# Overhead robot for a row of machine tools

## Who needs it and why
Machine shops still load rows of lathes and mills by hand. Their automation teams want one six-axis robot arm on an overhead track to serve the whole row. We make arm and track as one machine, with one set of spares. Reselling another maker's arm is out of scope.

## What it must do
- Carry 50 kg including the gripper, centred up to 100 mm ahead of the tool face.
- Reach 1.8 m from the arm's first axis to the wrist centre, with no blind sector round that axis.
- Enter a 300 mm wide opening to a depth of 700 mm, with the wrist straight and free to roll.
- Travel 8 m along the row, and cover 4 m in 4 s.
- Return the tool to a taught point within ±0.2 mm.

## Where it stands
- On three floor points in line, 4.4 m and 4.8 m apart, between the machines; concrete slab 200 mm thick.
- Within a floor strip of 12.5 × 1.6 m and under 3.8 m high, arm parked.
- In each bay, a passage 2 m wide and 2.25 m high stays clear with the arm parked.
- Total mass up to 5.5 t; heaviest single lift 2.5 t.
- Two shifts a day in oil mist, coolant splashes and chips.

## What it connects to
- Tool face to ISO 9409-1-100-6-M8.
- 400 V drives in a floor cabinet, which is a separate project.

## Safety and upkeep
- ISO 10218; open drive parts out of reach to ISO 13857.
- The travelling cables can be renewed without taking the arm down.

## Volume and cost
- 40 a year.
- A mid-priced capital machine. Uptime and repair in our own shop count for more than the lowest price.

**Design reasoning**

**1. What hangs on the track**

I estimate the arm's links at 120 kg (base), 240 (turret), 75 (upper arm), 75 (elbow), 22 (forearm) and 25 (wrist). With a 260 kg carriage and the payload, about 870 kg moves. With the arm stretched straight out from the beam, this mass is centred about 0.95 m in front of the beam's middle: 870 × 9.81 × 0.95 = 8.1 kN m. That moment sizes the frame.

**2. The arm stands on the beam's front face, not beneath it**

Under the beam, the arm couldn't pass the middle column unless the beam hung from side brackets. In a bay, its shoulder barrel would end about 1.66 m above the floor. Restoring 2.25 m there would lift the top of the machine to about 4.0 m, over the limit. On the front face, J1 lies horizontal at 2,850 mm. The arm parks sideways, and everything between the braces stays at least 2.57 m above the floor. The price is that J1 now works against gravity. Parked over a passage, the arm hangs on J1's motor brake alone, so before release a locking pin between base and turret must be added to hold it too, against up to 3,450 N m. The base's rim under the turret is only 19 mm wide, so a lug for the pin has to be worked out, with a switch that keeps J1 still while the pin is in.

**3. A closed beam, because the load twists it**

- The beam is a box of 300 × 440 mm in 10 mm S235 plate. An 870 kg load in the middle of the 4.8 m bay bends it about 0.2 mm (FL³/48EI, I = 4.0 × 10⁸ mm⁴).
- The 8.1 kN m twists it 0.28 mrad, or 0.8 mm at 3 m out. The same plates as an open section would be about 900 times softer in twist, so an I-beam loses.
- A 300 × 8 mm column would tilt 0.7 mrad under that moment. An outrigger in front could share it, but would need a foot off the floor points and block the arm's way straight down. So the columns have a 16 mm wall and tilt 0.4 mrad, or 1.2 mm at 3 m out. Four 45° braces take the forces along the track.
- When J2 brakes the falling arm at its peak of 7,750 N m, the moment doubles to some 16 kN m with the arm level. It is greatest with the arm straight up and falling forward. The arm's mass then acts about 1.6 m above J2, so it pulls forward with 7,750 / 1.6 = 4.8 kN, 4.6 m above the floor. That is 22 kN m, and the weight adds 8.1 − 2.9 = 5.2 kN m, some 27 kN m in all. Over the 560 mm between a sole plate's outer anchor rows that is 48 kN, or some 16 kN on each of the three rear anchors, with the frame's weight left out.

**4. Nine metres of drive**

- A 50 mm ball screw 9 m long whips at about 75 rpm. At 1.5 m/s, even a 40 mm lead needs 2,250 rpm. So a module 3 rack is fixed, and a 32-tooth pinion travels.
- A 30 N m motor, held to 20 N m, gives 20 × 10 × 0.8 / 0.048 = 3,300 N through its 10:1 gearbox. That is 3.8 m/s² on 870 kg, so 4 m takes about 3.1 s.
- An eccentric bush round the gearbox pilot, with 0.4 mm throw, sets the backlash.
- The size 45 rails are 334 mm apart. Taken at the rails, the moment is 6.5 kN m, which puts 19 kN on each. J1 lies 120 mm off the middle of the three preloaded blocks, so the nearest end block bears about 9.5 kN of this.
- Each end has a 2,040 J buffer. A runaway at 1.5 m/s brings 980 J, and the drive at its 9 kN peak adds 670 J over the 74 mm stroke. At the motor's 4,500 rpm it would be 2.3 m/s and 2.2 kJ, too much for the buffer, so the cabinet needs a safe speed limit, or the ends need larger buffers.

**5. Torque at each joint**

The links are 870 mm and 1,030 mm long. With J2's 150 mm offset they reach 2,050 mm. The worst static loads, from the masses above, are:

| Joint | Needed, N m | Rated, N m | Rating set by |
|---|---|---|---|
| J1 | 3,450 | 3,690 | motor: 30 × 153.75 × 0.8 |
| J2 | 2,900 | 3,100 | reducer |
| J3 | 1,110 | 1,176 | reducer |
| J4, J5 | 145 | 210, 208 | motors |

J6 bears 135 N m, which is 50 kg at 275 mm off its axis. The main bearings inside the reducers carry the joints. J1's see about 4.4 kN m of tilt, which the supplier must confirm.

Base, turret and shoulder housing are cast iron, because they lie near J1's axis. From the upper arm outward the castings are aluminium A356. Iron is 2.7 times as heavy. Some 30 kg of elbow castings would gain 50 kg and cost J1 about 500 N m, twice what it has spare.

An M12 screw at full preload, about 70 kN, presses some 630 MPa under its head, too much for A356. So 8 mm steel rings spread the load of the J2 and J3 output screws. The M8 and smaller heads on aluminium have none, and a lower preload has to be worked out for them.

**6. A full turn with a hard stop**

A fixed stop loses the width of the dog and the nose: 45 + 24 mm at a 310 mm radius, or 13°. So J1's dog pushes a slide to the end of its slot, and the stops lie at ±182°. Peak torque puts 9,200 / 0.31 = 30 kN on the slide, which is 20 mm S355 on two 20 mm shoulder screws. At full speed, 50 kg at 2.3 m moves at 7 m/s and brings another 1.2 kJ (½ × 50 × 7²), or 40 mm of travel at 30 kN. Before release, the steel stops of J1 to J3 need buffers that take the whole arm's energy with the drive still pushing, and leave J1 its full turn. Their stroke and place have to be worked out.

**7. A wrist that fits through the door**

A J5 motor on its own axis would reach over 200 mm to one side, and sweep more than 400 mm as J4 rolls. Instead, three 1 kW motors sit behind the forearm and drive three concentric shafts. Bevel pairs and two flat trains of four spur gears take J5 and J6 down one side of the wrist. Straight, it sweeps about 260 mm. From the gear case to the tool face there are 853 mm.

**8. Cables that move**

- Six cables run in an energy chain on top of the beam. They end in a terminal box on its moving end, so they can be renewed without touching the arm.
- The arm's harness passes through the hollow J1 and J3 reducers. At J1 it twists 182° each way over 0.47 m. Steel pipes keep it off the gears.

**Making 40 a year**

- Frame: laser-cut plate, sawn hollow section and sawn flat bar, welded and painted. The beam is two halves, joined over the middle column.
- Rail seats: welded on with 6 mm of stock, then milled and tapped after stress relief, because welding would pull finished seats out of line. A 5 mm rib locates both upper rail and rack.
- Carriage and adapter: steel plate, milled, and ground on both faces.
- Arm castings: sand-cast, which suits hollow shapes at this volume, with mostly 1.5° of draft and 3 mm of stock. The shoulder housing is bolted to the turret table, so that a three-axis mill reaches the J1 motor's seat.
- Spur gears: 16MnCr5, hobbed, case-hardened and honed. Drive shafts: 42CrMo4, hardened and ground.
- Bought: rails, blocks, racks, track gearbox, reducers, bevel pairs, bearings, chain, buffers, and seven motors in only three sizes.

**Assembly and service**

1. Anchor the sole plates, and level the columns on their jack screws.
2. Lift the bare beam, then fit keepers, braces, rails, racks and troughs.
3. Slide on the blocks; fit carriage, drive and end stops.
4. On the bench, join base, turret, shoulder and upper arm. Build elbow, forearm and wrist separately, then join the two.
5. Draw in the harness, shut its clamps, and close the covers.
6. Bolt the arm on with eight M20 screws; fit chain and plugs, and set the joints' zeros by their marks.

Grease ports serve the gear rooms. The steel stop dogs are renewed after a crash.

**Check against the brief**

- 50 kg, 100 mm ahead: to be tested. On estimated masses, the static torques leave only 6 to 7% spare at J1, J2 and J3, and the tilt on J1's bearings is unconfirmed.
- Reach: met, 2,050 mm. No blind sector: met, with ±180° in use and the way straight down free at the columns too.
- Opening: met for the bare wrist, 260 mm swept and 853 mm deep. Gripper lines must fit into the 20 mm left on each side.
- Travel: met, 8.9 m between limit switches. 4 m move: met by calculation, 3.1 s.
- ±0.2 mm: to be tested. Static sag repeats at each taught point. Heat doesn't: 4.4 m of beam grows 0.05 mm per °C, so 4 °C uses up the 0.2 mm, and the controller needs a correction for it.
- Floor points: met, with nothing but the three columns on the floor. Slab: thick enough for anchors 144 mm deep, which need 144 + 2 × 18 = 180 mm; their pull, some 16 kN each, is to be tested.
- Floor strip: met, 10.4 × 1.45 m with the parked arm. Height: met, 3.43 m.
- Passage: met, 2.6 m wide at 2.25 m height in the shorter bay.
- Mass: met on estimate, 4.3 t; a fuller count may reach 4.9 t. Heaviest lift: met, about 1.8 t for the bare beam.
- Mist, coolant and chips: to be tested. Joints have seals and blocks have wipers, but the rack lies open and the motor hood has a heat slot; both need a splash guard. Two shifts a day: not shown, as the life of reducers, bearings and gears must still be calculated.
- Tool face and 400 V: met.
- ISO 13857: met for the open rack drive, whose lowest point is about 2.79 m up, above the limit of 2.7 m. ISO 10218: missed by the stops of J1 to J3, which can't yet catch the loaded arm at full speed, and by the parked arm, which hangs on one brake over a passage; the rest is to be assessed with the cabinet.
- Cable renewal: met. Cost: not costed, nor are the shop hours for 40 a year.

The model doesn't yet include the changes due before release: it lacks J1's locking pin, the buffers for the stops of J1 to J3, and the splash guards for the rack and the motor hood.

Weak spots I accept:

- No gripper line is provided, either in the chain or through the wrist. It has to be added outside the arm.
- J1's motor turns at 4,480 of its 4,500 rpm at full speed, where its lasting torque is lower. Long fast moves at full reach must be slowed.
- The wrist axes are coupled, and the controller must correct for it.

design.py (build123d, millimetres) builds the pieces and their assembly, and ends with product, the parts list, where each made piece names the folder of its shop programs. Part 1 of 5:

FILE: design.py
"""Six-axis 50 kg arm, wall-mounted on the carriage of an overhead track on three columns."""

import functools
import math
from bisect import bisect
from contextlib import contextmanager
from itertools import accumulate
from types import SimpleNamespace as Sizes

from build123d import *


# ---------------------------------------------------------------- Frame
COLUMN_X = (0, 4400, 9200)
COLUMN = Sizes(side=300, wall=16, corner=24)
STRUT = Sizes(side=150, wall=5, corner=12)  # braces
SOLE, SOLE_T, SOLE_ANCHOR = 620, 20, 280
FOOT, FOOT_T, FOOT_BOLT, FOOT_BOLT_IN, JACK_X = 480, 20, 215, 75, 165
HEAD_L, HEAD_W, HEAD_T, HEAD_BOLT_X, HEAD_BOLT_Y = 620, 400, 25, 285, 150
GUSSET, GUSSET_T, GUSSET_Y = 120, 12, 115
KEEPER_H, KEEPER_T, KEEPER_PITCH = 65, 12, 112
PAD_W, PAD_H, PAD_T, PLATE_T, PAD_BOLT_X, PAD_BOLT_Y = 250, 310, 20, 12, 102, 130
BRACE_Z = 1650
COLUMN_STUD, STUD_COLLAR = (25, 218), 5  # earth stud behind each column
NAME_PLATE_W, NAME_PLATE_H, NAME_PLATE_Z = 236, 144, 1835
EDGE_BREAK = 0.25  # on the cut edges that a hand or cable meets

# The beam is two halves, butt-welded over the middle column: the saw takes 6 m
BEAM_MID, BEAM_Z, BEAM_HALF, BEAM_H, BEAM_W, BEAM_T, END_T = 4400, 2800, 5100, 440, 300, 10, 20
DIAPHRAGMS = (150, 1200, 2300, 3400, 4500)  # from the middle, to both sides
BEAM_LOW, BEAM_TOP = BEAM_Z - BEAM_H / 2, BEAM_Z + BEAM_H / 2
HEAD_Z = BEAM_LOW - 2 * HEAD_T
COLUMN_L = HEAD_Z - SOLE_T - FOOT_T
STRUT_START = COLUMN.side / 2 + PAD_T + PLATE_T
BRACE_RISE = BEAM_LOW - PAD_T - PLATE_T - BRACE_Z

# ---------------------------------------------------------------- Track
SEAT_T, LOW_SEAT_W, TOP_SEAT_W, TOP_SEAT_V = 19, 80, 140, 150  # v counts up from the beam's middle
SEAT_STOCK, DATUM_H = 6, 5  # the seats are milled on the welded and stress-relieved beam, and a rib is left standing as the datum of upper rail and rack
SEAT_ENDS = (-BEAM_HALF, -3150, -1050, 1050, 3150, BEAM_HALF)  # the seats are butt-welded from lengths that the gantry mill can span
RAIL_V, RAIL_W, RAIL_H, RAIL_PITCH, RAIL_HOLES, RAIL_OVER = 167, 45, 38, 105, 32, 40  # size 45 profile rail, ISO 12090-1
RAIL_L = RAIL_PITCH * RAIL_HOLES
BLOCK_TOP, BLOCK_W, BLOCK_L, BLOCK_HOLE = 70, 86, 140, 30  # size 45 runner block, ISO 12090-1
GIB_W, GIB_T, GIB_PITCH, GIB_HOLES = 28, 8, 157.5, 16
GIB_L, GIB_V = GIB_PITCH * GIB_HOLES, RAIL_V + (RAIL_W + GIB_W) / 2
RACK_MODULE, RACK_TEETH, RACK_SIDE, RACKS, RACK_HOLES, RACK_START, RACK_V, RACK_HOLE_UP = 3, 108, 29, 9, 8, -555, 90, 17
RACK_PITCH = math.pi * RACK_MODULE
RACK_L = RACK_PITCH * RACK_TEETH
TROUGH_L, TROUGH_H, TROUGH_T = BEAM_HALF / 2, 72, 3
TROUGH_HOLE = 7.5  # for M6; it takes up what the pitch strays over a length
GUIDE_H, GUIDE_FOOT, GUIDE_PLAY = 108, 36, 2.5  # the chain runs between the trough's rear wall and a guide angle, both two links high
STOP_T, STOP_H, STOP_OUT, BUFFER_D, BUFFER_OUT, BUFFER_STROKE = 40, 150, 300, 45, 145, 74
CAM_L, CAM_W, CAM_H, CAM_LEAD, SWITCH_GAP = 130, 16, 8, 40, 1.5  # a limit cam comes so far before the buffer, and stays under its switch through the stroke

CARRIAGE_X, CARRIAGE_LEFT, CARRIAGE_RIGHT, CARRIAGE_T = 930, -605, 365, 35  # u counts along the beam from J1
CARRIAGE_Y = -(BEAM_W / 2 + SEAT_T + BLOCK_TOP)
BLOCK_U = (-510, -120, 270)
ADAPTER_W, ADAPTER_H, ADAPTER_T, ADAPTER_V = 580, 560, 40, 50
PINION_U, PINION_TEETH, FELT_U, FELT_TEETH = -490, 32, -582, 16
PINION_V, FELT_V = RACK_V - RACK_MODULE * PINION_TEETH / 2, RACK_V - RACK_MODULE * FELT_TEETH / 2
GEARBOX = Sizes(side=142, length=125, pilot=130, circle=165, shaft=40, ratio=10)
BUSH = Sizes(d=140, collar=146, collar_t=4, length=47, throw=0.4)  # eccentric round the gearbox's pilot: turned from behind, it sets the pinion's backlash
TOWER_LEFT, TOWER_RIGHT, TOWER_LOW, TOWER_T, TOWER_BEND, SHELF_DEEP = -600, -420, 135, 8, 12, 70
BOX_U, BOX_V, BOX_W, BOX_H, BOX_DEEP, BOX_WALL, LID_T = -470, -123, 240, 160, 100, 3, 2
SWITCH_U, SWITCH_V = (-385, -415, -445), (-62, -84, -106)  # near limit, home, far limit
PUMP_U, PUMP_V, MANIFOLD_U, MANIFOLD_V = -335, 175, -365, 40
CHAIN = Sizes(y=74.5, wide=140, high=54, radius=175, fixed_x=4390, lower=6, gliding=34)  # lower, gliding: links in these runs
END_BOX = Sizes(start=0, end=286, floor=3044, out_y=-78, out_z=3066, wall=2, entry=14)  # terminal box on the chain's moving end, astride the guide
CHAIN_SAG = (1,) * 12 + (0.8, 0.65, 0.5, 0.35, 0.2)  # the share of each link in the upper run's fall
CHAIN_LOW = BEAM_TOP + TROUGH_T + CHAIN.high / 2
CHAIN_PITCH = 2 * CHAIN.radius * math.sin(math.pi / 12)
GLIDE_L, GLIDE_W, GLIDE_GAP, GLIDE_SLOT, SHELF_V = 750, 20, 5, 4, 470  # glide bars
TOWER_CLAMP_U, TOWER_CLAMP_V, DROP_X, DROP_Z, FEED_WINDOW_X = -510, 400, 4340, (2250, 1350, 450), 4185
TRACK_CABLES = {"main power": (-34, 20), "elbow power": (-12, 17), "track power": (7, 12), "arm signal": (21, 8.4), "track signal": (32, 6), "switches": (42, 5.6)}  # place in the clamps, diameter
TRAVEL = (BEAM_MID - BEAM_HALF - END_T + BUFFER_OUT - CARRIAGE_X - CARRIAGE_LEFT, BEAM_MID + BEAM_HALF + END_T - BUFFER_OUT - CARRIAGE_X - CARRIAGE_RIGHT)

# ---------------------------------------------------------------- Arm: in each link's own frame x is forward, y along J2, z away from the base
J2_X, J2_Z, UPPER_ARM, J4_Z, FOREARM, FLANGE_X = 150, 565, 870, 170, 1016, 175
POSE = Sizes(j1=-6, j2=-78, j3=20, j5=12)
# Hard stops. The controller ends J1 at 180 each way and J2 at -90 and 135. It counts J3 from the base, -160 to 280; its stops are counted from the upper arm, and with J2 they leave all of that.
HARD_STOPS = {"J1": (-182, 182), "J2": (-92, 137), "J3": (-84, 222)}
DOG_D, DOG_L, DOG_GRIP, J2_DOG_R = 45, 60, 44, 225  # steel sleeves on M16 screws, renewed after a crash
SLIDE_T, SLIDE_H, SLIDE_NOSE, SLIDE_PINS, SLIDE_Z = 20, 40, 24, 50, 165  # the J1 stop, which gives way so that the turret makes a full turn
SLIDE_BACK = 29  # from the slot's middle to the back that carries the nose, just under the turret's dog
SLIDE_PIN = Sizes(d=20, m=16, thread=22, head=30, head_h=14, socket=10)  # shoulder screws, ISO 7379
STOCK, DRAFT, DIMPLE = 3, 1.5, 5  # on castings

BASE_L, BASE_W, BASE_T, BASE_H, BASE_DECK, BASE_ROOM, BASE_REAR = 550, 535, 35, 220, 138, 106, -295
PANEL_W, PANEL_H, PANEL_Z, PANEL_T, BATTERY_X, PANEL_STUD = 260, 128, 78, 6, -70, (4, 20)
# Heavy-duty connectors 24B and 6B, EN 175301-801: place on the panel, pitch of the screws, length of the cut-out and of the hood, height of the hood, height and size of each cable's gland
SOCKETS = {"Power": Sizes(at=(50, -23), pitch=130, cut=113, long=120, high=105, glands={"main power": (52, 30), "elbow power": (85, 27)}),
           "Signal": Sizes(at=(76, 23), pitch=70, cut=53, long=60, high=72, glands={"arm signal": (54, 24)})}
SOCKET_H, SOCKET_BACK, SOCKET_LUG, BATTERY_BACK, HOOD_GLAND = 29, 16, 5, 12, 24
TABLE_R, TABLE_LOW, TABLE_TOP, TABLE_T, BARREL_R, BARREL_NEAR, BARREL_FAR, J2_MOTOR_Y, HOOD_END, HOOD_EAR = 218, 225, 295, 38, 194, -40, 60, 15, -250, 14
ARM_Y, ARM_T, ARM_WALL, ARM_FLOOR, HOSE_X, HOSE_D, HOSE_SEAT, NOZZLE_H = 132, 120, 14, 30, 690, 44, 50, 190
ELBOW_FAR, ELBOW_RIM, ELBOW_FRONT, ELBOW_TOP, J3_MOTOR_Y, ELBOW_COVER_END, COVER_WALL = 85, -50, 250, 292, 34, -141, 5
ROOT_X, ROOT_D, ROOT_T, ROOT_PILOT, ROOT_LAND = 338, 200, 16, 100, 162
J4_X, J5_Y, J6_X = -286, -56, 124  # reducer seats, from the wrist's centre
WRIST_REAR, SIDE_FLOOR, SIDE_FACE, NECK_TOP, HAND_NEAR, HAND_FAR, HAND_HEADS, SIDE_COVER_T = -237, -72, -99, 50, -28, 72, 46, 11

# Fits. Each gear's honed teeth are BACKLASH thin; needles run on h6 raceways, RACE under size, and their cups sit in N6 seats
BACKLASH, PRESS, BEARING_PRESS, RACE, PLAY, PILOT_PLAY = 0.02, 0.02, 0.01, 0.01, 0.06, 0.16
CUP_SEAT, LARGE_CUP_SEAT = 21 - PRESS, 37 - PRESS  # HK1512, HK3020
# Gears: module, teeth, bore, face, hub length
GEARS = {
    "J1 pinion": (2, 24, 24, 20, 24), "J3 pinion": (1.5, 22, 16, 15, 15),
    "J4 pinion": (1.5, 30, 14, 12, 38), "J5 pinion": (1.5, 30, 14, 12, 24), "J6 pinion": (1.5, 30, 14, 12, 10),
    "J4 wheel": (1.5, 60, 45, 12, 0), "J5 wheel": (1.5, 60, 30, 12, 0), "J6 wheel": (1.5, 60, 15, 12, 0),
    "J5 side gear": (1.5, 33, 30, 12, 0), "J6 side gear": (1.5, 33, 15, 12, 0), "Idler gear": (1.5, 33, CUP_SEAT, 12, 0),
}
# Parallel keys by shaft, DIN 6885-1, and in the thin tubes the low pattern of DIN 6885-3: width, height, depth in the shaft and in the hub
KEYS = {14: (5, 5, 3, 2.3), 15: (5, 5, 3, 2.3), 16: (5, 5, 3, 2.3), 24: (8, 7, 4, 3.3), 40: (12, 8, 5, 3.3), 30: (5, 3, 1.9, 1.2), 45: (5, 3, 1.9, 1.2)}
KEY_L, FLAT = 10, 1
# The motors' shafts are SLIP under size. Each pinion slides on by hand, and a set screw on the key locks it: thread, length, and its distance from the hub's end
SLIP = 0.02
SET_SCREWS = {"J1 pinion": (6, 6, 11), "J3 pinion": (4, 4, 7), "J4 pinion": (4, 10, 12), "J5 pinion": (4, 10, 12), "J6 pinion": (4, 10, 4.5)}
J1_OFFSET, J3_OFFSET, J3_MOTOR_ANGLE, WRIST_OFFSET, SIDE_STEP = 114, 82.5, 15, 67.5, 49.5  # centre distances
BEVEL_X, SIDE_PLANES, AXLE_SEAT = -3 * SIDE_STEP, (-73, -86), 7  # the idler axles are seated so deep at both ends
WRIST_MOTOR_ANGLE = {"J4": 45, "J5": 135, "J6": 225}
# Shafts: where they start, each ground diameter with the place where it ends, a needle cup's seat, the middles of the keys, a flat at the far end (diameter, length), an end screw
JOURNAL, CROSS_PROUD = 12 + BEARING_PRESS, 4  # the cross shaft stands out of its gear to carry a thrust washer
SHAFTS = {
    "J4": Sizes(d=45, bore=36, start=294, steps=((45 + PRESS, 12), (45 + BEARING_PRESS, 450)), cup=LARGE_CUP_SEAT, cup_deep=32, keys=(6, 440), flat=None, screw=0),
    "J5": Sizes(d=30, bore=20, start=280, steps=((30 + PRESS, 12), (30 - RACE, 504), (30 + PRESS, 542)), cup=CUP_SEAT, cup_deep=24, keys=(6,), flat=(30, 39), screw=0),
    "J6": Sizes(d=15, bore=0, start=259, steps=((JOURNAL, 6), (15 + PRESS, 19), (15 - RACE, 563), (JOURNAL, 594)), cup=0, keys=(13,), flat=(12, 23), screw=5),
}
CROSS_SHAFT = Sizes(d=15, bore=0, steps=((15 + PRESS, 16), (15 - RACE, 115), (15 + PRESS, 136.5), (JOURNAL, 145)), cup=0, keys=(CROSS_PROUD + 6,), flat=(15, 29), screw=0)
# Bevel gears: module, teeth, the mate's teeth, and the distances of front and back from the apex
BEVELS = {"large pinion": (2, 25, 30, 22, 35), "large wheel": (2, 30, 25, 19, 30), "small pinion": (1.25, 25, 30, 14, 21), "small wheel": (1.25, 30, 25, 12, 18)}
BEVEL_TOE, BEVEL_BACKLASH, SHIM_T = 0.72, 0.025, 0.5  # the teeth's inner end, as a share of the cone's length
CIRCLIPS = {47: (49.5, 1.75, 40.5), 40: (37.5, 1.75, 46)}  # DIN 472 in the bore and DIN 471 on the shaft: groove, thickness, free edge
# Where the ball bearings begin, from their bevel gears' apex
COUNTER_BEARINGS, HAND_BEARINGS, NECK_BEARINGS, J6_BEARING, CROSS_BEARING = (34, 57), (26, 82), (54.5, 66.5), 37.5, 35

# Servo motors: flange at z = 0, shaft toward -z; pilots and bolt circles are IEC 60072 FF165, FF130 and FF100.
# All are wound for 1.35 N m an amp, or 82 V at 1000 rpm: J1, the fastest, makes 370 V at its 4,480 rpm. The lasting torque falls with speed
BIG = Sizes(name="Big motor", label="AC servo motor 400 V 5.5 kW, 30 N m at stall, 90 N m peak, to 4500 rpm", kg=23, side=142, stator=170, brake=42, cap=36, cap_d=104, pilot=130, circle=165, m=10, lug=14, screw=30, shaft=24, reach=50, sockets=100, spread=25, plug="M23 6")
MID = Sizes(name="Elbow motor", label="AC servo motor 400 V 2.5 kW, 12 N m at stall, 36 N m peak, to 4500 rpm", kg=10, side=116, stator=113, brake=30, cap=22, cap_d=84, pilot=110, circle=130, m=8, lug=13, screw=25, shaft=16, reach=36, sockets=90, spread=20, plug="M17 6")
SMALL = Sizes(name="Wrist motor", label="AC servo motor 400 V 1 kW, 3.2 N m at stall, 9.6 N m peak, to 4500 rpm", kg=5, side=90, stator=96, brake=30, cap=24, cap_d=72, pilot=80, circle=100, m=6, lug=10, screw=20, shaft=14, reach=36, sockets=None, spread=15, plug="M17 6")

# Cycloidal reducers: the case is seated on z = 0 with its spigot toward -z, and the output stands proud of it. case and flange: bolt circle, holes, thread, depth;
# pin: size and angle of the output's dowel; mark: angle of the zero line on the case
REDUCERS = {
    "J1": Sizes(d=348, t=82, spigot=290, deep=18, out=270, proud=10, land=6, case=(319, 12, 12, 20), flange=(220, 12, 12, 24), pin=(10, 180), mark=0, sleeve=76, bore=62, gear=(2, 90, 18), ratio=41, torque=3700, kg=60),
    "J2": Sizes(d=370, t=68, spigot=300, deep=18, out=280, proud=10, land=6, case=(335, 16, 12, 20), flange=(220, 16, 12, 24), pin=(10, 180), mark=0, sleeve=44, bore=0, gear=None, ratio=141, torque=3100, kg=58),
    "J3": Sizes(d=250, t=43, spigot=204, deep=13, out=190, proud=10, land=5, case=(228, 12, 10, 18), flange=(140, 12, 10, 21), pin=(10, 180), mark=0, sleeve=54, bore=44, gear=(1.5, 88, 14), ratio=36, torque=1176, kg=18),
    "J4": Sizes(d=176, t=46, spigot=148, deep=8, out=140, proud=6, land=10, case=(161, 12, 6, 11), flange=(122, (0, 60, 90, 120, 240, 270, 300), 8, 13), pin=(6, 180), mark=0, sleeve=54, bore=33, gear=None, ratio=41, torque=300, kg=7),
    "J5": Sizes(d=150, t=26, spigot=122, deep=6, out=112, proud=5, land=4, case=(137, 12, 5, 10), flange=(92, range(45, 316, 30), 6, 11), pin=(6, 180), mark=180, sleeve=30, bore=CUP_SEAT, gear=None, ratio=35, torque=230, kg=3.6),
    "J6": Sizes(d=144, t=34, spigot=114, deep=6, out=104, proud=4, land=4, case=(128, 8, 5, 9), flange=(82, range(90, 331, 60), 8, 11), pin=(6, 15), mark=0, sleeve=22, bore=0, gear=None, ratio=21, torque=160, kg=4),
}
TOOL_FLANGE = Sizes(d=125, pilot=63, deep=8, circle=100, m=8, pin=8, rear=159)  # ISO 9409-1-100-6-M8

PITCH = {3: 0.5, 4: 0.7, 5: 0.8, 6: 1, 8: 1.25, 10: 1.5, 12: 1.75, 16: 2, 20: 2.5}
CLEAR = {3: 3.4, 4: 4.5, 5: 5.5, 6: 6.6, 8: 9, 10: 11, 12: 13.5, 16: 17.5, 20: 22}
HEAD = {3: 5.5, 4: 7, 5: 8.5, 6: 10, 8: 13, 10: 16, 12: 18, 16: 24, 20: 30}
COUNTERBORE = {5: 10, 6: 11, 8: 15, 10: 18, 12: 20, 16: 26, 20: 36}

STEEL, IRON, ALLOY, GEAR_STEEL, SHAFT_STEEL = "mild steel S235", "cast iron", "aluminium A356", "case-hardening steel 16MnCr5", "alloy steel 42CrMo4"
WHITE, YELLOW, BLACK, DARK = "#e4e4da paint", "#ecc813 paint", "#151617 paint", "blackened steel"


# ================================================================ Places and patterns
WAYS = {"+X": Vector(1, 0, 0), "-X": Vector(-1, 0, 0), "+Y": Vector(0, 1, 0), "-Y": Vector(0, -1, 0), "+Z": Vector(0, 0, 1), "-Z": Vector(0, 0, -1)}
ORIGIN, CUT, ON_BASE = (0, 0, 0), Mode.SUBTRACT, (Align.CENTER, Align.CENTER, Align.MIN)


def seat(at=ORIGIN, way="+Z", turn=0):
    """A place whose z points that way."""
    return Location(Plane(Vector(at), x_dir=WAYS["+Y" if "X" in way else "+X"], z_dir=WAYS[way])) * Rot(0, 0, turn)


def circle_of(at, way, d, holes, start=None):
    """Points on a circle: at the listed angles, or so many, half a step off the axes."""
    angles = [(180 / holes if start is None else start) + 360 * k / holes for k in range(holes)] if isinstance(holes, int) else holes
    return [(seat(at, way, a) * Pos(d / 2, 0, 0)).position for a in angles]


def grid(xs, ys, zs):
    listed = lambda v: v if isinstance(v, (list, tuple)) else [v]
    return [Vector(x, y, z) for x in listed(xs) for y in listed(ys) for z in listed(zs)]


def both(size, about=0):
    return [about - size, about + size]


def row(count, pitch, about=0):
    return [about + (k - (count - 1) / 2) * pitch for k in range(count)]


def frame_of(x, y, z):
    """Eight points round a rectangle."""
    return [p for p in grid((-x, 0, x), (-y, 0, y), z) if p.X or p.Y]


def moved(points, way, by):
    return [Vector(p) + WAYS[way] * by for p in points]


def outline(corners):
    """A face through the corners (x, y) or (x, y, radius)."""
    points, arcs = [Vector(*c[:2]) for c in corners], []
    for k, (corner, p) in enumerate(zip(corners, points)):
        if len(corner) < 3 or not corner[2]:
            arcs.append([p])
            continue
        a, b = (points[k - 1] - p).normalized(), (points[(k + 1) % len(points)] - p).normalized()
        half = math.radians(a.get_angle(b)) / 2
        leg = corner[2] / math.tan(half)
        arcs.append([p + a * leg, p + (a + b).normalized() * corner[2] * (1 / math.sin(half) - 1), p + b * leg])
    edges = []
    for arc, after in zip(arcs, arcs[1:] + arcs[:1]):
        edges += [Edge.make_three_point_arc(*arc)] if len(arc) == 3 else []
        edges += [Edge.make_line(arc[-1], after[0])] if (arc[-1] - after[0]).length > 1e-6 else []
    return Face(Wire(edges))


def oblong(w, h, r=0, x=0, y=0):
    return [(x - w / 2, y - h / 2, r), (x + w / 2, y - h / 2, r), (x + w / 2, y + h / 2, r), (x - w / 2, y + h / 2, r)]


def octagon(side, corner):
    a, b = side / 2, side / 2 - corner
    return [(a, b), (b, a), (-b, a), (-a, b), (-a, -b), (-b, -a), (b, -a), (a, -b)]


def hexagon(flats):
    return [(p.X, p.Y) for p in circle_of(ORIGIN, "+Z", flats / math.cos(math.pi / 6), 6, 0)]


def pear(x0, r0, x1, r1):
    """The corners of two circles on the x axis with their common tangents."""
    lean = math.asin((r1 - r0) / (x1 - x0))
    a, b = r0 * math.tan(math.pi / 4 - lean / 2), r1 * math.tan(math.pi / 4 + lean / 2)
    return [(x0 - r0, -a, r0), (x1 + r1, -b, r1), (x1 + r1, b, r1), (x0 - r0, a, r0)]


# ================================================================ Features. Each works on the part being built; those that a machine cuts are noted for its program.
FEATURES = []


def note(kind, **sizes):
    FEATURES.append(Sizes(kind=kind, **sizes))


def block(x0, x1, y0, y1, z0, z1, mode=Mode.ADD):
    with Locations((x0, y0, z0)):
        Box(x1 - x0, y1 - y0, z1 - z0, align=Align.MIN, mode=mode)


def rod(d, z0, z1, points=(ORIGIN,), way="+Z", mode=Mode.ADD):
    with Locations(*[seat(p, way) for p in moved(points, way, z0)]):
        Cylinder(d / 2, z1 - z0, align=ON_BASE, mode=mode)


def slab(corners, z0, z1, at=ORIGIN, way="+Z", taper=0, mode=Mode.ADD):
    """An outline, extruded from z0 to z1; with a taper it narrows toward z1."""
    face = seat(at, way) * Pos(0, 0, z0) * (corners if isinstance(corners, Face) else outline(corners))
    along = WAYS[way] * math.copysign(1, z1 - z0)
    extrude(face if face.normal_at().dot(along) > 0 else -face, abs(z1 - z0), taper=taper, mode=mode)


def lofted(levels, way="+Z", mode=Mode.ADD):
    """Straight faces from outline to outline; levels: (height, corners)."""
    add(Solid.make_loft([(seat(ORIGIN, way) * Pos(0, 0, z) * outline(corners)).outer_wire() for z, corners in levels], ruled=True), mode=mode)


def revolved(profile, at=ORIGIN, way="+Z", mode=Mode.ADD):
    """A profile of (radius, height) or (radius, height, fillet), turned about that way."""
    revolve(seat(at, way) * Location(Plane.XZ) * outline(profile), Axis(Vector(at), WAYS[way]), mode=mode)


def ring(inner, outer, z0, z1, edge=0, mode=Mode.ADD):
    a, b = inner / 2, outer / 2
    revolved([(a, z0), (b, z0), (b, z1), (a, z1)] if not edge else [(a, z0), (b - edge, z0), (b, z0 + edge), (b, z1 - edge), (b - edge, z1), (a, z1)], mode=mode)


def blank(corners, t, windows=()):
    """A flat piece cut from sheet, on z = 0."""
    slab(corners, 0, t)
    for window in windows:
        slab(window, 0, t, mode=CUT)
    note("blank", corners=corners, t=t, windows=windows)


def break_rim(part):
    """Takes the edge off a blank's outline, on both faces."""
    chamfer([edge for face in part.faces().filter_by(Axis.Z) for edge in face.outer_wire().edges()], EDGE_BREAK)


def break_sheet(part, t):
    """The same on a bent sheet of that thickness, and round its windows."""
    across = part.edges().filter_by(lambda edge: math.isclose(edge.length, t))
    cut = part.faces().filter_by(lambda face: any(edge in across for edge in face.edges()))
    chamfer([edge for edge in cut.edges() if edge not in across], EDGE_BREAK)


def break_faces(part, *levels):
    """The same round the cut faces at these levels, but for small bosses; levels: (axis, place along it)."""
    faces = [face for axis, at in levels for face in part.faces().filter_by(axis).filter_by_position(axis, *both(0.01, at))]
    largest = max(face.outer_wire().length for face in faces)
    chamfer([edge for face in faces if face.outer_wire().length > largest / 4 for edge in face.outer_wire().edges()], EDGE_BREAK)


def break_near(part, *points):
    """The same on the one edge next to each point."""
    chamfer([part.edges().sort_by_distance(point)[0] for point in points], EDGE_BREAK)


def bar(w, t, x0, x1, y=0):
    """Flat bar along x, on z = 0."""
    block(x0, x1, y - w / 2, y + w / 2, 0, t)
    note("bar", w=w, t=t, x0=x0, x1=x1, y=y)


def box_tube(w, h, wall, corner, length, mitres=(0, 0)):
    """Hollow section along x from 0, with mitres about z."""
    slab(oblong(w, h, corner), -w, length + w, way="+X")
    slab(oblong(w - 2 * wall, h - 2 * wall, corner - wall), -w, length + w, way="+X", mode=CUT)
    a, b = (w * math.tan(math.radians(m)) for m in mitres)
    slab([(-a, -w), (length - b, -w), (length + b, w), (a, w)], -h, h, mode=Mode.INTERSECT)
    note("box", w=w, h=h, wall=wall, corner=corner, length=length, mitres=mitres)


def drilled(points, way, d, depth, through=True, ream=False, sink=0):
    rod(d, -depth, 0, points, way, CUT)
    if sink:
        with Locations(*[seat(p, way) for p in moved(points, way, (d - sink) / 2)]):
            Cone(d / 2, sink / 2, (sink - d) / 2, align=ON_BASE, mode=CUT)
    note("hole", points=moved(points, way, 0), way=way, d=d, depth=depth, through=through, ream=ream, sink=sink, tap=0)


def tapped(points, way, m, depth, through=False, pitch=None, run_out=3):
    """run_out: the pitches that a blind hole is drilled past its thread."""
    pitch = pitch or PITCH[m]
    core, deeper = round(m - pitch + 0.01, 1), depth + (0 if through else run_out * pitch)
    rod(m, -depth, 0, points, way, CUT)
    if not through:
        rod(core, -deeper, -depth, points, way, CUT)
    note("hole", points=moved(points, way, 0), way=way, d=core, depth=deeper, through=through, ream=False, sink=0, tap=m, thread=depth, pitch=pitch)


def spot_faced(points, way, d, over):
    rod(d, 0, over, points, way, CUT)
    note("spot", points=moved(points, way, 0), way=way, d=d, over=over)


def counterbored(points, way, m, grip, over):
    """Holes for cap screws whose heads bear at the points, under so much metal."""
    spot_faced(points, way, COUNTERBORE[m], over)
    drilled(points, way, CLEAR[m], grip)


def bored(at, way, d, depth, over=12, fit=False, lead=0):
    """A round pocket or seat, with the stock over it; lead: the chamfer at its mouth."""
    r = d / 2
    revolved([(0, -depth), (r, -depth), *([(r, -lead), (r + lead, 0), (r, 0)] if lead else []), (r, over), (0, over)], at, way, CUT)
    note("bore", at=Vector(at), way=way, d=d, depth=depth, fit=fit, lead=lead)


def grooved(at, way, bore):
    """The groove for a circlip that lies on a bearing's face at that point."""
    d, t, _ = CIRCLIPS[bore]
    rod(d, 0, t + 0.1, [at], way, CUT)
    note("groove", at=Vector(at), way=way, d=d, width=t + 0.1, bore=bore)


def faced(at, way, w, h, over=12):
    """A flat face, open on all sides."""
    slab(oblong(w, h), 0, over, at, way, mode=CUT)
    note("face", at=Vector(at), way=way, w=w, h=h)


def notched(at, way, w, long, r=5.5):
    """A milled notch, from the middle of its closed end toward +x."""
    slab(oblong(long, w, r, long / 2), 0, 30, at, way, mode=CUT)
    note("notch", at=Vector(at), way=way, w=w, long=long, r=r)


def thread(m, pitch, z0, z1):
    rod(m, z0, z1)
    note("stud", m=m, pitch=pitch, z0=z0, z1=z1)


def teeth(module, count, z0, z1):
    """A 20 degree involute wheel, with a tooth on +x."""
    pitch, angle = module * count / 2, math.radians(20)
    base, root, tip = pitch * math.cos(angle), pitch - 1.25 * module, pitch + module
    involute = lambda r: math.tan(a := math.acos(min(1, base / r))) - a
    half = lambda r: math.pi / 2 / count - BACKLASH / 2 / pitch + involute(pitch) - involute(r)
    at = lambda r, a: Vector(r * math.cos(a), r * math.sin(a))
    radii, edges = (root, pitch - 0.6 * module, pitch, pitch + 0.5 * module, tip), []
    for k in range(count):
        a, step = 2 * math.pi * k / count, 2 * math.pi / count
        rising, falling = [at(r, a - half(r)) for r in radii], [at(r, a + half(r)) for r in radii[::-1]]
        edges += [Edge.make_spline(rising), Edge.make_line(rising[-1], falling[0]), Edge.make_spline(falling), Edge.make_line(falling[-1], at(root, a + step - half(root)))]
    slab(Face(Wire(edges)), z0, z1)


def key_top(d):
    _, height, deep, _ = KEYS[d]
    return d / 2 + height - deep


def key(d, z0, z1):
    block(0, key_top(d), *both(KEYS[d][0] / 2), z0, z1)


def keyway(d, z0, z1):
    width, to = KEYS[d][0], d / 2 + KEYS[d][3]
    block(0, to, *both(width / 2), z0, z1, CUT)
    note("keyway", w=width, to=to, z0=z0, z1=z1)


def splined(z0, z1, play=0, mode=Mode.ADD):
    """DIN 5480 14 x 0.8 x 16; its involute flanks are drawn straight"""
    tooth = ((12.2, -7.5), (13.8, -3.3), (13.8, 3.3), (12.2, 7.5))
    slab([(p.X, p.Y) for k in range(16) for d, a in tooth for p in circle_of(ORIGIN, "+Z", d + play, [22.5 * k + a])], z0, z1, mode=mode)


def flatted_socket(d, z0, z1):
    with BuildSketch(mode=Mode.PRIVATE) as section:
        Circle(d / 2)
        with Locations((-FLAT, 0)):
            Rectangle(d, 2 * d, mode=Mode.INTERSECT)
    slab(section.face(), z0, z1, mode=CUT)


def section(x, y0, y1, z0, z1, n, mid):
    """The outline across x: y0 to y1 wide at the parting height mid, z0 to z1 high."""
    y, half, edges = (y0 + y1) / 2, (y1 - y0) / 2, []
    for high in (z1 - mid, z0 - mid):
        lean, turns = math.tan(math.radians(DRAFT)) * abs(high), [k * math.pi / 400 for k in range(401)]
        rise = [abs(math.sin(t)) ** (2 / n) if 0 < k < 400 else 0 for k, t in enumerate(turns)]
        fine = [Vector(x, y + (half - lean * r) * math.copysign(abs(math.cos(t)) ** (2 / n), math.cos(t)), mid + high * r) for t, r in zip(turns, rise)]
        run = [0, *accumulate((b - a).length for a, b in zip(fine, fine[1:]))]
        spots = [(bisect(run, s := run[-1] * k / 12) - 1, s) for k in range(1, 12)]
        points = [fine[0], *(fine[i] + (fine[i + 1] - fine[i]) * ((s - run[i]) / (run[i + 1] - run[i])) for i, s in spots), fine[-1]]
        ways = [Vector(0, -lean, way * high).normalized() * (run[-1] / 12) for way in (1, -1)]
        edges.append(Edge.make_spline(points, ways, parameters=list(range(13)), scale=False))
    return Wire(edges)


def flowing(rows, n, mid, wall=0):
    """A smooth body along x through evenly spaced rows (x, y0, y1, z0, z1); with a wall, the room inside it."""
    add(Solid.make_loft([section(x, y0 + wall, y1 - wall, z0 + wall, z1 - wall, n, mid) for x, y0, y1, z0, z1 in rows]))


# ================================================================ The list of pieces
PIECES, MAKERS = {}, {}


def listed(name, build, facts):
    @functools.cache
    def make():
        FEATURES.clear()
        shape = build()
        make.features = list(FEATURES)
        return shape

    make.piece, make.facts = name, facts
    PIECES[name], MAKERS[name] = facts, make
    return make


def made(name, material, finish):
    return lambda build: listed(name, build, {"folder": build.__name__[5:], "material": material, "finish": finish})


def bought(name, label, build, *sizes, finish="steel", **facts):
    listed(name, lambda: build(*sizes), {"bought": label, "finish": finish, **facts})
    return name


# ================================================================ Columns and braces
def foot_bolts(z):
    return grid(both(FOOT_BOLT), both(FOOT_BOLT) + both(FOOT_BOLT_IN), z) + grid(both(FOOT_BOLT_IN), both(FOOT_BOLT), z)


def jack_screws(z):
    return grid(both(JACK_X), both(FOOT_BOLT), z)


def head_bolts(z):
    return grid(both(HEAD_BOLT_X), row(3, HEAD_BOLT_Y), z)


def pad_bolts(z, brace=False):
    """A brace leans over the middle bolt of the upper row, which is left out."""
    return [p for p in frame_of(PAD_BOLT_X, PAD_BOLT_Y, z) if not (brace and p.X == 0 and p.Y > 0)]


def clamp_screws(at, way, turn=0):
    """The two screws of a six-cable clamp."""
    return circle_of(at, way, 108, (90 + turn, 270 + turn))


@made("Sole plate", STEEL, WHITE)
def make_sole_plate():
    with BuildPart() as part:
        blank(oblong(SOLE, SOLE, 10), SOLE_T)
        break_rim(part)
        drilled(frame_of(SOLE_ANCHOR, SOLE_ANCHOR, SOLE_T), "+Z", CLEAR[16], SOLE_T)
        tapped(foot_bolts(SOLE_T), "+Z", 16, SOLE_T, through=True)
    return part.part


@made("Foot plate", STEEL, WHITE)
def make_foot_plate():
    with BuildPart() as part:
        blank(oblong(FOOT, FOOT, 10), FOOT_T)
        break_rim(part)
        drilled(foot_bolts(FOOT_T) + grid(0, 0, FOOT_T), "+Z", CLEAR[16], FOOT_T)  # the middle one vents the tube
        tapped(jack_screws(FOOT_T), "+Z", 16, FOOT_T, through=True)
        tapped([(*COLUMN_STUD, FOOT_T)], "+Z", 6, 10)
    return part.part


@made("Column tube", STEEL, WHITE)
def make_column_tube():
    with BuildPart() as part:
        box_tube(COLUMN.side, COLUMN.side, COLUMN.wall, COLUMN.corner, COLUMN_L)
    return part.part


@made("Head plate", STEEL, WHITE)
def make_head_plate():
    with BuildPart() as part:
        blank(oblong(HEAD_L, HEAD_W, 3), HEAD_T)
        break_rim(part)
        drilled(head_bolts(HEAD_T), "+Z", CLEAR[16], HEAD_T)
        tapped(grid([x for at in both(115) for x in both(16, at)], both(175), HEAD_T), "+Z", 12, HEAD_T, through=True)  # for the screws that level the beam
        tapped(grid(row(6, KEEPER_PITCH), -HEAD_W / 2, HEAD_T / 2), "-Y", 12, 22)
    return part.part


@made("Gusset", STEEL, WHITE)
def make_gusset():
    with BuildPart() as part:
        blank([(12, 0), (GUSSET, 0), (GUSSET, -15), (15, -GUSSET - 20), (0, -GUSSET - 20), (0, -12)], GUSSET_T)
    return part.part


@made("Keeper plate", STEEL, WHITE)
def make_keeper_plate():
    """Stands up in front of the beam's pad and lines it up with the column."""
    with BuildPart() as part:
        blank(oblong(HEAD_L, KEEPER_H, 3, y=1.5 * HEAD_T - KEEPER_H / 2), KEEPER_T)
        break_rim(part)
        drilled(grid(row(6, KEEPER_PITCH), 0, KEEPER_T), "+Z", CLEAR[12], KEEPER_T)
    return part.part


@made("Weld pad", STEEL, WHITE)
def make_weld_pad():
    with BuildPart() as part:
        blank(oblong(PAD_W, PAD_H, 5), PAD_T)
        tapped(pad_bolts(PAD_T), "+Z", 16, PAD_T, through=True)
    return part.part


@made("Clamp pad", STEEL, WHITE)
def make_clamp_pad():  # on the back of the middle column
    with BuildPart() as part:
        blank(oblong(40, 150, 5), PAD_T)
        tapped(clamp_screws((0, 0, PAD_T), "+Z"), "+Z", 6, PAD_T, through=True)
    return part.part


@made("Name plate", "aluminium 5052-H32", "#6a6d78 paint")
def make_name_plate():
    with BuildPart() as part:
        blank(oblong(NAME_PLATE_W, NAME_PLATE_H, 3), 1)
        break_rim(part)
    return part.part


@made("Brace tube", STEEL, WHITE)
def make_brace_tube():
    with BuildPart() as part:
        box_tube(STRUT.side, STRUT.side, STRUT.wall, STRUT.corner, BRACE_RISE * math.sqrt(2), (45, -45))
    return part.part


@made("Brace plate", STEEL, WHITE)
def make_brace_plate():
    with BuildPart() as part:
        blank(oblong(PAD_W, PAD_H, 5), PLATE_T)
        break_rim(part)
        drilled(pad_bolts(PLATE_T, brace=True) + grid(0, 0, PLATE_T), "+Z", CLEAR[16], PLATE_T)  # the middle one vents the tube
    return part.part


# ================================================================ Beam
RAIL_X = row(3 * RAIL_HOLES, RAIL_PITCH)  # all from the beam's middle
GIB_X = row(4 * GIB_HOLES, GIB_PITCH)
RACK_X = row(RACKS * RACK_HOLES, RACK_L / RACK_HOLES, RACK_START + RACKS * RACK_L / 2 - BEAM_MID)
RACK_PINS = both(3 * RACK_L / RACK_HOLES, RACK_L / 2)  # from a rack's near end
TROUGH_SCREWS = grid(row(5, 600), -20, TROUGH_T)
GLIDE_BARS = grid(row(6, GLIDE_L, -TROUGH_L), both((CHAIN.wide - GLIDE_W - 1) / 2, CHAIN.y), TROUGH_T)
GLIDE_HOLES = grid(row(3, 300), 0, 0)
GLIDE_SCREWS = [at + p for at in GLIDE_BARS for p in GLIDE_HOLES]
DATUM_V = RACK_V + RACK_SIDE - RACK_MODULE, RAIL_V - RAIL_W / 2
FIXED_CLAMP_X = CHAIN.fixed_x - BEAM_MID - 70
BUFFER_Y = CARRIAGE_Y - CARRIAGE_T / 2


def stop_bolts(z):
    return grid((-100, 20), both(35), z)


def chain_screws(x, z):
    return grid(x - 32, both(54, CHAIN.y), z)


@made("Beam web", STEEL, WHITE)
def make_beam_web():
    with BuildPart() as part:
        bar(BEAM_H, BEAM_T, *both(BEAM_HALF / 2))
    return part.part


@made("Vented web", STEEL, WHITE)
def make_vented_web():
    """Lets the air out of the closed beam while it is welded and stress-relieved."""
    with BuildPart() as part:
        bar(BEAM_H, BEAM_T, *both(BEAM_HALF / 2))
        drilled([(BEAM_HALF / 2 - 50, -20, BEAM_T)], "+Z", 20, BEAM_T)
    return part.part


@made("Bottom flange", STEEL, WHITE)
def make_bottom_flange():
    with BuildPart() as part:
        bar(BEAM_W - 2 * BEAM_T, BEAM_T, *both(BEAM_HALF / 2))
    return part.part


def top_flange(x0):
    bar(BEAM_W - 2 * BEAM_T, BEAM_T, x0, x0 + BEAM_HALF)
    tapped([(p.X + x, p.Y, BEAM_T) for x in row(2, TROUGH_L, x0 + BEAM_HALF / 2) for p in TROUGH_SCREWS], "+Z", 6, BEAM_T, through=True)


def feed_screws(z):
    """The fixed clamp and the chain's fixed end, from the beam's middle."""
    return clamp_screws((FIXED_CLAMP_X, CHAIN.y, z), "+Z") + chain_screws(CHAIN.fixed_x - BEAM_MID, z)


@made("Near top flange", STEEL, WHITE)
def make_near_top_flange():
    with BuildPart() as part:
        top_flange(-BEAM_HALF)
        tapped(feed_screws(BEAM_T) + moved(GLIDE_SCREWS, "+Z", BEAM_T - TROUGH_T), "+Z", 6, BEAM_T, through=True)
    return part.part


@made("Far top flange", STEEL, WHITE)
def make_far_top_flange():
    with BuildPart() as part:
        top_flange(0)
    return part.part


@made("Diaphragm", STEEL, "steel")
def make_diaphragm():
    w, h, cope = BEAM_W / 2 - BEAM_T, BEAM_H / 2 - BEAM_T, 20
    with BuildPart() as part:
        blank([(w, h - cope), (w - cope, h), (cope - w, h), (-w, h - cope), (-w, cope - h), (cope - w, -h), (w - cope, -h), (w, cope - h)], BEAM_T, [oblong(150, 280, 60)])
    return part.part


@made("End plate", STEEL, WHITE)
def make_end_plate():
    with BuildPart() as part:
        blank(oblong(BEAM_W, BEAM_H, 2), END_T)
        break_rim(part)
        tapped(stop_bolts(END_T), "+Z", 12, END_T, through=True)
    return part.part


@made("Beam pad", STEEL, WHITE)
def make_beam_pad():
    with BuildPart() as part:
        blank(oblong(HEAD_L, HEAD_W, 3), HEAD_T)
        break_rim(part)
        tapped(head_bolts(HEAD_T), "+Z", 16, HEAD_T, through=True)
    return part.part


def seat_bar(k, w, v=0):
    """Length k of a seat, about its middle. It gives the function that picks the places on it out of a row along the beam."""
    a, b = SEAT_ENDS[k:k + 2]
    bar(w, SEAT_T, *both((b - a) / 2), v)
    return lambda xs: [x - (a + b) / 2 for x in xs if a < x < b]


def break_seat_end(part, k):
    """Only the ends at the beam's ends lie open."""
    ends = SEAT_ENDS[k:k + 2]
    for x in ends:
        if abs(x) == BEAM_HALF:
            break_faces(part, (Axis.X, x - sum(ends) / 2))


def lower_seat(k):
    with BuildPart() as part:
        mine = seat_bar(k, LOW_SEAT_W)
        break_seat_end(part, k)
        tapped(grid(mine(RAIL_X), 0, SEAT_T), "+Z", 12, SEAT_T, through=True)
    return part.part


@made("Lower rail seat", STEEL, WHITE)
def make_lower_rail_seat():
    return lower_seat(2)


@made("Lower end seat", STEEL, WHITE)
def make_lower_end_seat():
    return lower_seat(4)


def upper_seat(k):
    """Carries the upper rail, its gibs and the rack. The rail stands on the rib, and the rack's back bears against it from below."""
    pins = [RACK_START - BEAM_MID + n * RACK_L + x for n in range(RACKS) for x in RACK_PINS]
    with BuildPart() as part:
        mine = seat_bar(k, TOP_SEAT_W, TOP_SEAT_V)
        block(*both((SEAT_ENDS[k + 1] - SEAT_ENDS[k]) / 2), *DATUM_V, SEAT_T, SEAT_T + DATUM_H)
        break_seat_end(part, k)
        drilled(grid(mine(pins), RACK_V + RACK_HOLE_UP, SEAT_T), "+Z", 8, SEAT_T, ream=True)
        for xs, v, m in ((RAIL_X, RAIL_V, 12), (GIB_X, GIB_V, 6), (RACK_X, RACK_V + RACK_HOLE_UP, 8)):
            tapped(grid(mine(xs), v, SEAT_T), "+Z", m, SEAT_T, through=True)
    return part.part


@made("Near upper seat", STEEL, WHITE)
def make_near_upper_seat():
    return upper_seat(0)


@made("Second upper seat", STEEL, WHITE)
def make_second_upper_seat():
    return upper_seat(1)


@made("Middle upper seat", STEEL, WHITE)
def make_middle_upper_seat():
    return upper_seat(2)


@made("Fourth upper seat", STEEL, WHITE)
def make_fourth_upper_seat():
    return upper_seat(3)


@made("Far upper seat", STEEL, WHITE)
def make_far_upper_seat():
    return upper_seat(4)


@made("Rail gib", STEEL, WHITE)
def make_rail_gib():
    with BuildPart() as part:
        bar(GIB_W, GIB_T, *both(GIB_L / 2 - 1))
        drilled(grid(row(GIB_HOLES, GIB_PITCH), 0, GIB_T), "+Z", CLEAR[6], GIB_T, sink=13.5)
    return part.part


def folded(near, far, holes, windows=()):
    """Sheet along x with its walls bent up; near and far: the outer face and the height of each, 0 for a plain edge."""
    (a, front), (b, rear), t, half = near, far, TROUGH_T, TROUGH_L / 2 - 0.5
    edge = [(a + t, t, t), (a + t, front), (a, front), (a, 0, 2 * t)] if front else [(a, t), (a, 0)]
    with BuildPart() as part:
        slab([*edge, (b, 0, 2 * t), (b, rear), (b - t, rear), (b - t, t, t)], -half, half, way="+X")
        for window in windows:
            slab(window, t - b, -b, way="-Y", mode=CUT)
        break_sheet(part, t)
        drilled(TROUGH_SCREWS + holes, "+Z", TROUGH_HOLE, t)
        note("trough", half=half, near=near, far=far, t=t, windows=windows)
    return part.part


def trough(holes, windows=()):
    return folded((-BEAM_W / 2, TROUGH_H), (BEAM_W / 2, TROUGH_T + GUIDE_H), holes, windows)


@made("Chain guide", STEEL, WHITE)
def make_chain_guide():
    face = CHAIN.y - CHAIN.wide / 2 - GUIDE_PLAY
    return folded((face - GUIDE_FOOT, 0), (face, GUIDE_H), [])


@made("Near trough", STEEL, WHITE)
def make_near_trough():
    return trough(moved(GLIDE_SCREWS[:18], "+X", 1.5 * TROUGH_L))


@made("Feed trough", STEEL, WHITE)
def make_feed_trough():  # the cables leave by a window in its rear wall
    return trough(moved(GLIDE_SCREWS[18:] + feed_screws(TROUGH_T), "+X", TROUGH_L / 2), [oblong(200, 42, 10, FEED_WINDOW_X - BEAM_MID + TROUGH_L / 2, 32)])


@made("Far trough", STEEL, WHITE)
def make_far_trough():
    return trough([])


@made("Stop bracket", STEEL, YELLOW)
def make_stop_bracket():
    h = STOP_H / 2
    with BuildPart() as part:
        blank([(-STOP_OUT, -h, 12), (-90, -h - 15, 40), (110, -h + 25, 25), (110, h - 25, 25), (-90, h + 15, 40), (-STOP_OUT, h, 12)], STOP_T)
        break_rim(part)
        drilled(stop_bolts(STOP_T), "+Z", CLEAR[12], STOP_T)
        drilled(grid(BUFFER_Y, 0, STOP_T), "+Z", BUFFER_D + 1, STOP_T)
    return part.part


@made("Stop rib", STEEL, YELLOW)
def make_stop_rib():
    long = BUFFER_OUT - BUFFER_STROKE - 4  # clears the carriage with the buffer pressed home
    with BuildPart() as part:
        blank([(0, -BEAM_W / 2 - 1), (0, 12 - STOP_OUT), (20, 12 - STOP_OUT), (long, -BEAM_W / 2 - 75, 5), (long, -BEAM_W / 2 - 1)], PLATE_T)
    return part.part


@made("Switch cam", STEEL, WHITE)
def make_switch_cam():
    with BuildPart() as part:
        bar(CAM_W, CAM_H, *both(CAM_L / 2))
    return part.part


# ================================================================ Carriage: x along the beam from J1, y up, z out from the runner blocks
BLOCKS = grid(BLOCK_U, both(RAIL_V), 0)
BLOCK_SCREWS = [b + p for b in BLOCKS for p in grid(both(BLOCK_HOLE), both(BLOCK_HOLE), 22)]
ADAPTER_SCREWS = grid((-225, -70, 70, 200), both(95), 0)
ADAPTER_DOWELS, BASE_DOWELS = grid(both(150), 0, 0), grid(0, both(250), 0)
BASE_BOLTS = grid(both(240), both(175), 0) + grid(both(175), both(235), 0)  # in the base's frame
BASE_ON_ADAPTER = Pos(0, ADAPTER_V, ADAPTER_T) * Rot(0, 0, -90)
TOWER_SCREWS = grid((TOWER_LEFT + 20, TOWER_RIGHT - 20), (TOWER_LOW + 18, TOWER_LOW + 68), 0)
LID_SCREWS = grid(both(BOX_W / 2 - 9), both(BOX_H / 2 - 9), 0)
PUMP_SCREWS, MANIFOLD_SCREWS = grid(both(36), both(20), 0), grid(0, both(38), 0)
# Behind the plate a distributor meters oil to each runner block
DISTRIBUTOR_SCREWS, OUTLETS_X, HOSE_Z = grid((-14, 82), 0, 0), (16, 38, 60), 14
HOSE_CLIPS, CLIP_EAR, BLOCK_FITTING = [Vector(20, 62), Vector(-50, -20)], 10, Vector(BLOCK_L / 2 + 6, -16, 52)
SWITCH_BOARD = Sizes(w=90, h=56, at=(-520, -90), holes=grid(both(40), both(23), 0), high=10)
ENCODER_BOARD = Sizes(w=82, h=64, at=(BATTERY_X, 0), holes=grid(both(36), both(27), 0), high=30)  # on the back of the connector panel
BOARD_T = 1.6
TOW_U, TOW_V = -480, 302  # the tow arm passes over the trough's wall
TOW_SCREWS = grid(both(35, TOW_U), both(13, TOW_V + 34), 0)


def around(points, x, y, z):
    return [p + Vector(x, y, z) for p in points]

@made("Carriage plate", STEEL, BLACK)
def make_carriage_plate():
    t = CARRIAGE_T
    with BuildPart() as part:
        bar(BEAM_H, t, CARRIAGE_LEFT, CARRIAGE_RIGHT)
        chamfer(part.edges(), EDGE_BREAK)
        bored((PINION_U - BUSH.throw, PINION_V, t), "+Z", BUSH.collar + 1, BUSH.collar_t, lead=0.5)
        bored((PINION_U - BUSH.throw, PINION_V, t - BUSH.collar_t), "+Z", BUSH.d, t - BUSH.collar_t, fit=True)
        counterbored(BLOCK_SCREWS, "+Z", 10, BLOCK_SCREWS[0].Z, t - BLOCK_SCREWS[0].Z)
        tapped(around(ADAPTER_SCREWS, 0, 0, t), "+Z", 16, t, through=True)
        drilled(around(ADAPTER_DOWELS, 0, 0, t), "+Z", 16, t, ream=True)
        tapped(circle_of((PINION_U, PINION_V, t), "+Z", GEARBOX.circle, 4) + grid(FELT_U, FELT_V, t), "+Z", 10, t, through=True)
        tapped(around(TOWER_SCREWS, 0, 0, t), "+Z", 8, 20)
        eye_holes(grid(CARRIAGE_RIGHT - 25, both(80), t) + grid(CARRIAGE_LEFT + 25, (-20, 20), t), "+Z", t)
        tapped([(u, v, t) for u, v in zip(SWITCH_U, SWITCH_V)], "+Z", 12, t, through=True, pitch=1)
        tapped(around(PUMP_SCREWS, PUMP_U, PUMP_V, t) + around(MANIFOLD_SCREWS, MANIFOLD_U, MANIFOLD_V, t) + around(LID_SCREWS, BOX_U, BOX_V, t), "+Z", 6, 13)
        tapped(around(SWITCH_BOARD.holes, *SWITCH_BOARD.at, t), "+Z", 3, 8)
        drilled([(MANIFOLD_U, MANIFOLD_V, t)], "+Z", 5, t)  # oil way to the distributor
        tapped(around(DISTRIBUTOR_SCREWS, MANIFOLD_U, MANIFOLD_V, 0), "-Z", 6, 13)
        tapped(moved(HOSE_CLIPS, "-Y", CLIP_EAR), "-Z", 4, 8)
    return part.part


@made("Gearbox bush", "steel C45", DARK)
def make_gearbox_bush():
    r, collar = (BUSH.d - PLAY) / 2, BUSH.collar / 2
    with BuildPart() as part:
        revolved([(0, 0), (collar, 0), (collar, BUSH.collar_t), (r, BUSH.collar_t), (r, BUSH.length - 1), (r - 1, BUSH.length), (0, BUSH.length)])
        rod(GEARBOX.pilot, 0, BUSH.length, [(BUSH.throw, 0, 0)], mode=CUT)
        for way in ("+X", "-X", "+Y", "-Y"):  # for a hook spanner
            drilled(moved([(0, 0, BUSH.length - 6)], way, r), way, 5, 6)
    return part.part


@made("Adapter plate", STEEL, BLACK)
def make_adapter_plate():
    from_base = lambda points: [(BASE_ON_ADAPTER * Pos(p)).position for p in points]
    with BuildPart() as part:
        bar(ADAPTER_H, ADAPTER_T, *both(ADAPTER_W / 2), ADAPTER_V)
        chamfer(part.edges(), EDGE_BREAK)
        counterbored(around(ADAPTER_SCREWS, 0, 0, 22), "+Z", 16, 22, ADAPTER_T - 22)
        drilled(around(ADAPTER_DOWELS, 0, 0, ADAPTER_T) + from_base(BASE_DOWELS), "+Z", 16, ADAPTER_T, ream=True)
        tapped(from_base(BASE_BOLTS), "+Z", 20, ADAPTER_T, through=True)
        eye_holes(grid(both(110), both(190, ADAPTER_V), ADAPTER_T), "+Z", ADAPTER_T)
    return part.part


@made("Cable tower", STEEL, BLACK)
def make_cable_tower():
    """The cables come up behind it and over its bent top; the chain's tow arm is screwed to its back."""
    t, r = TOWER_T, TOWER_BEND
    with BuildPart() as part:
        slab([(TOWER_LOW, 0), (TOWER_LOW, t), (SHELF_V, t, r + t), (SHELF_V, -SHELF_DEEP), (SHELF_V - t, -SHELF_DEEP), (SHELF_V - t, 0, r)], TOWER_LEFT, TOWER_RIGHT, way="+X")
        break_sheet(part, t)
        drilled(around(TOWER_SCREWS, 0, 0, t), "+Z", CLEAR[8], t)
        drilled(around(TOW_SCREWS, 0, 0, t), "+Z", CLEAR[6], t)
        tapped(clamp_screws((TOWER_CLAMP_U, TOWER_CLAMP_V, t), "+Z", 90), "+Z", 6, t, through=True)
    return part.part


@made("Junction box", STEEL, BLACK)
def make_junction_box():
    with BuildPart() as part:
        box_tube(BOX_W, BOX_H, BOX_WALL, 2 * BOX_WALL, BOX_DEEP)
        tapped([BOX_GLAND], "+Z", 12, BOX_WALL, through=True, pitch=1.5)
    return part.part


BOX_GLAND = (70, -95, BOX_H / 2)


@made("Box lid", STEEL, BLACK)
def make_box_lid():
    with BuildPart() as part:
        blank(oblong(BOX_W, BOX_H, 2 * BOX_WALL), LID_T)
        drilled(around(LID_SCREWS, 0, 0, LID_T), "+Z", CLEAR[6], LID_T)
    return part.part


def bare_board(board):
    with BuildPart() as part:
        slab(oblong(board.w, board.h), 0, BOARD_T)
        rod(3.2, 0, BOARD_T, board.holes, mode=CUT)
    return part.part


@made("Switch board", "FR4", "green plastic")
def make_switch_board():
    return bare_board(SWITCH_BOARD)


@made("Encoder board", "FR4", "green plastic")
def make_encoder_board():
    return bare_board(ENCODER_BOARD)


# ================================================================ Arm castings: ..._skin() is the outside with its stock, ..._core() the sand core with its prints, and make_...() machines the casting
SLOPE = math.tan(math.radians(DRAFT))
J1_MOTOR_AT, J1_MARK_X = Vector(0, -J1_OFFSET, TABLE_TOP), 10
J3_MOTOR_AT = circle_of((0, J3_MOTOR_Y, 0), "-Y", 2 * J3_OFFSET, [-J3_MOTOR_ANGLE])[0]
WRIST_MOTOR_AT = {axis: circle_of((ELBOW_FRONT, 0, J4_Z), "+X", 2 * WRIST_OFFSET, [angle])[0] for axis, angle in WRIST_MOTOR_ANGLE.items()}
# Seats of the harness clamps; J1 twists it from the one under the base's deck to the one beside the shoulder
BLOCK_H, BLOCK_SEAT = 24, BASE_ROOM + STOCK
BASE_CLAMP, J1_CLAMP, TURRET_CLAMP = Vector(15, 0, BLOCK_SEAT - BLOCK_H / 2), Vector(-80, J2_MOTOR_Y, J2_Z), Vector(15, 185, 352)
SADDLE_BLOCK_SCREWS, POST_SCREWS, POST_H = grid(55, both(16), BLOCK_SEAT), grid(25, both(12, TURRET_CLAMP.Y), TABLE_TOP), 88
J1_DOG, J3_DOG = Vector(306, -52, TABLE_TOP - TABLE_T), Vector(214, 122, 99)
J2_DOG_LEAD = 2 * math.degrees(math.asin(DOG_D / 2 / J2_DOG_R))
J2_STOPS = circle_of((J2_X, BARREL_FAR, J2_Z), "+Y", 2 * J2_DOG_R, [at + lead - 90 for at, lead in zip(HARD_STOPS["J2"], both(J2_DOG_LEAD))])
SLIDE_ENDS = [(Rot(0, 0, at) * Pos(J1_DOG)).position.Y - reach for at, reach in zip(HARD_STOPS["J1"], both((DOG_D + SLIDE_NOSE) / 2))]
SLIDE_AT, SLIDE_TRAVEL = Vector(BASE_REAR, sum(SLIDE_ENDS) / 2, SLIDE_Z), (SLIDE_ENDS[0] - SLIDE_ENDS[1]) / 2 + 0.25
SLIDE_SCREWS = grid(BASE_REAR, both(SLIDE_PINS / 2, SLIDE_AT.Y), SLIDE_Z)
SHOULDER_CLAMP, PIPE_D = Vector(78, 0, ARM_FLOOR), {"J1": 60, "J3": 42, "J4": SHAFTS["J4"].d}
PIPE_SEALS = {"J1": (80, 8), "J3": (55, 7), "J4": (62, 8)}  # outside and width, DIN 3760
PANEL_SCREWS = grid(BASE_REAR, row(3, PANEL_W / 2 - 10), both(PANEL_H / 2 - 9, PANEL_Z))
HOOD_SCREWS = [Vector(x, BARREL_NEAR, z) for x, z in ((110, 681), (205, 681), (319, 570), (319, 525))]
ELBOW_COVER_SCREWS = [Vector(x, ELBOW_RIM, z) for x, z in ((236, 281), (75, 281), (-89, 131), (-93, -88), (84, -125), (237, -60))]
GEAR_CASE_SCREWS = [Vector(ELBOW_FRONT, y, z) for y, z in ((-32, 281), (35, 281), (106, 276), (111, 205), (111, 135), (106, 64), (35, 59), (-32, 59))]
SIDE_COVER_SCREWS = [Vector(x, SIDE_FACE, s * z) for x, z in ((-178, 30), (-95, 48), (-15, 52), (48, 30)) for s in (-1, 1)]
BASE_EYES = grid(both(110), both(250), 0)  # for the transport bracket
# Datum holes; the reducers' outputs close those of the upper arm
ARM_DATUMS, GEAR_CASE_DATUMS = grid((0, UPPER_ARM), both(46), ARM_FLOOR), grid(ELBOW_FRONT, -70, both(111, J4_Z)) + grid(ELBOW_FRONT, 111, J4_Z)
ELBOW_DATUMS = grid((90, 205), 124, 235) + grid(190, ELBOW_FAR + STOCK, -85)
SIDE_COVER_DOWELS, GEAR_CASE_DOWELS = grid(-80, SIDE_FACE, both(42)), grid(ELBOW_FRONT, 2, both(111, J4_Z))
ROOT_CIRCLE, DOWELS = 178, {6: 16, 8: 40, 10: 24}  # ISO 2338: diameter, length
# What clocks a piece about a pilot or a first dowel is a diamond pin, which lets their distance be off by 0.11 (0.15 at 16 across). Diameter: length, width of its lands, and the most that its s6 shank is over size
DIAMOND_PINS = {6: (DOWELS[6], 1.5, 0.027), 10: (DOWELS[10], 2.5, 0.032), 16: (40, 3, 0.039)}
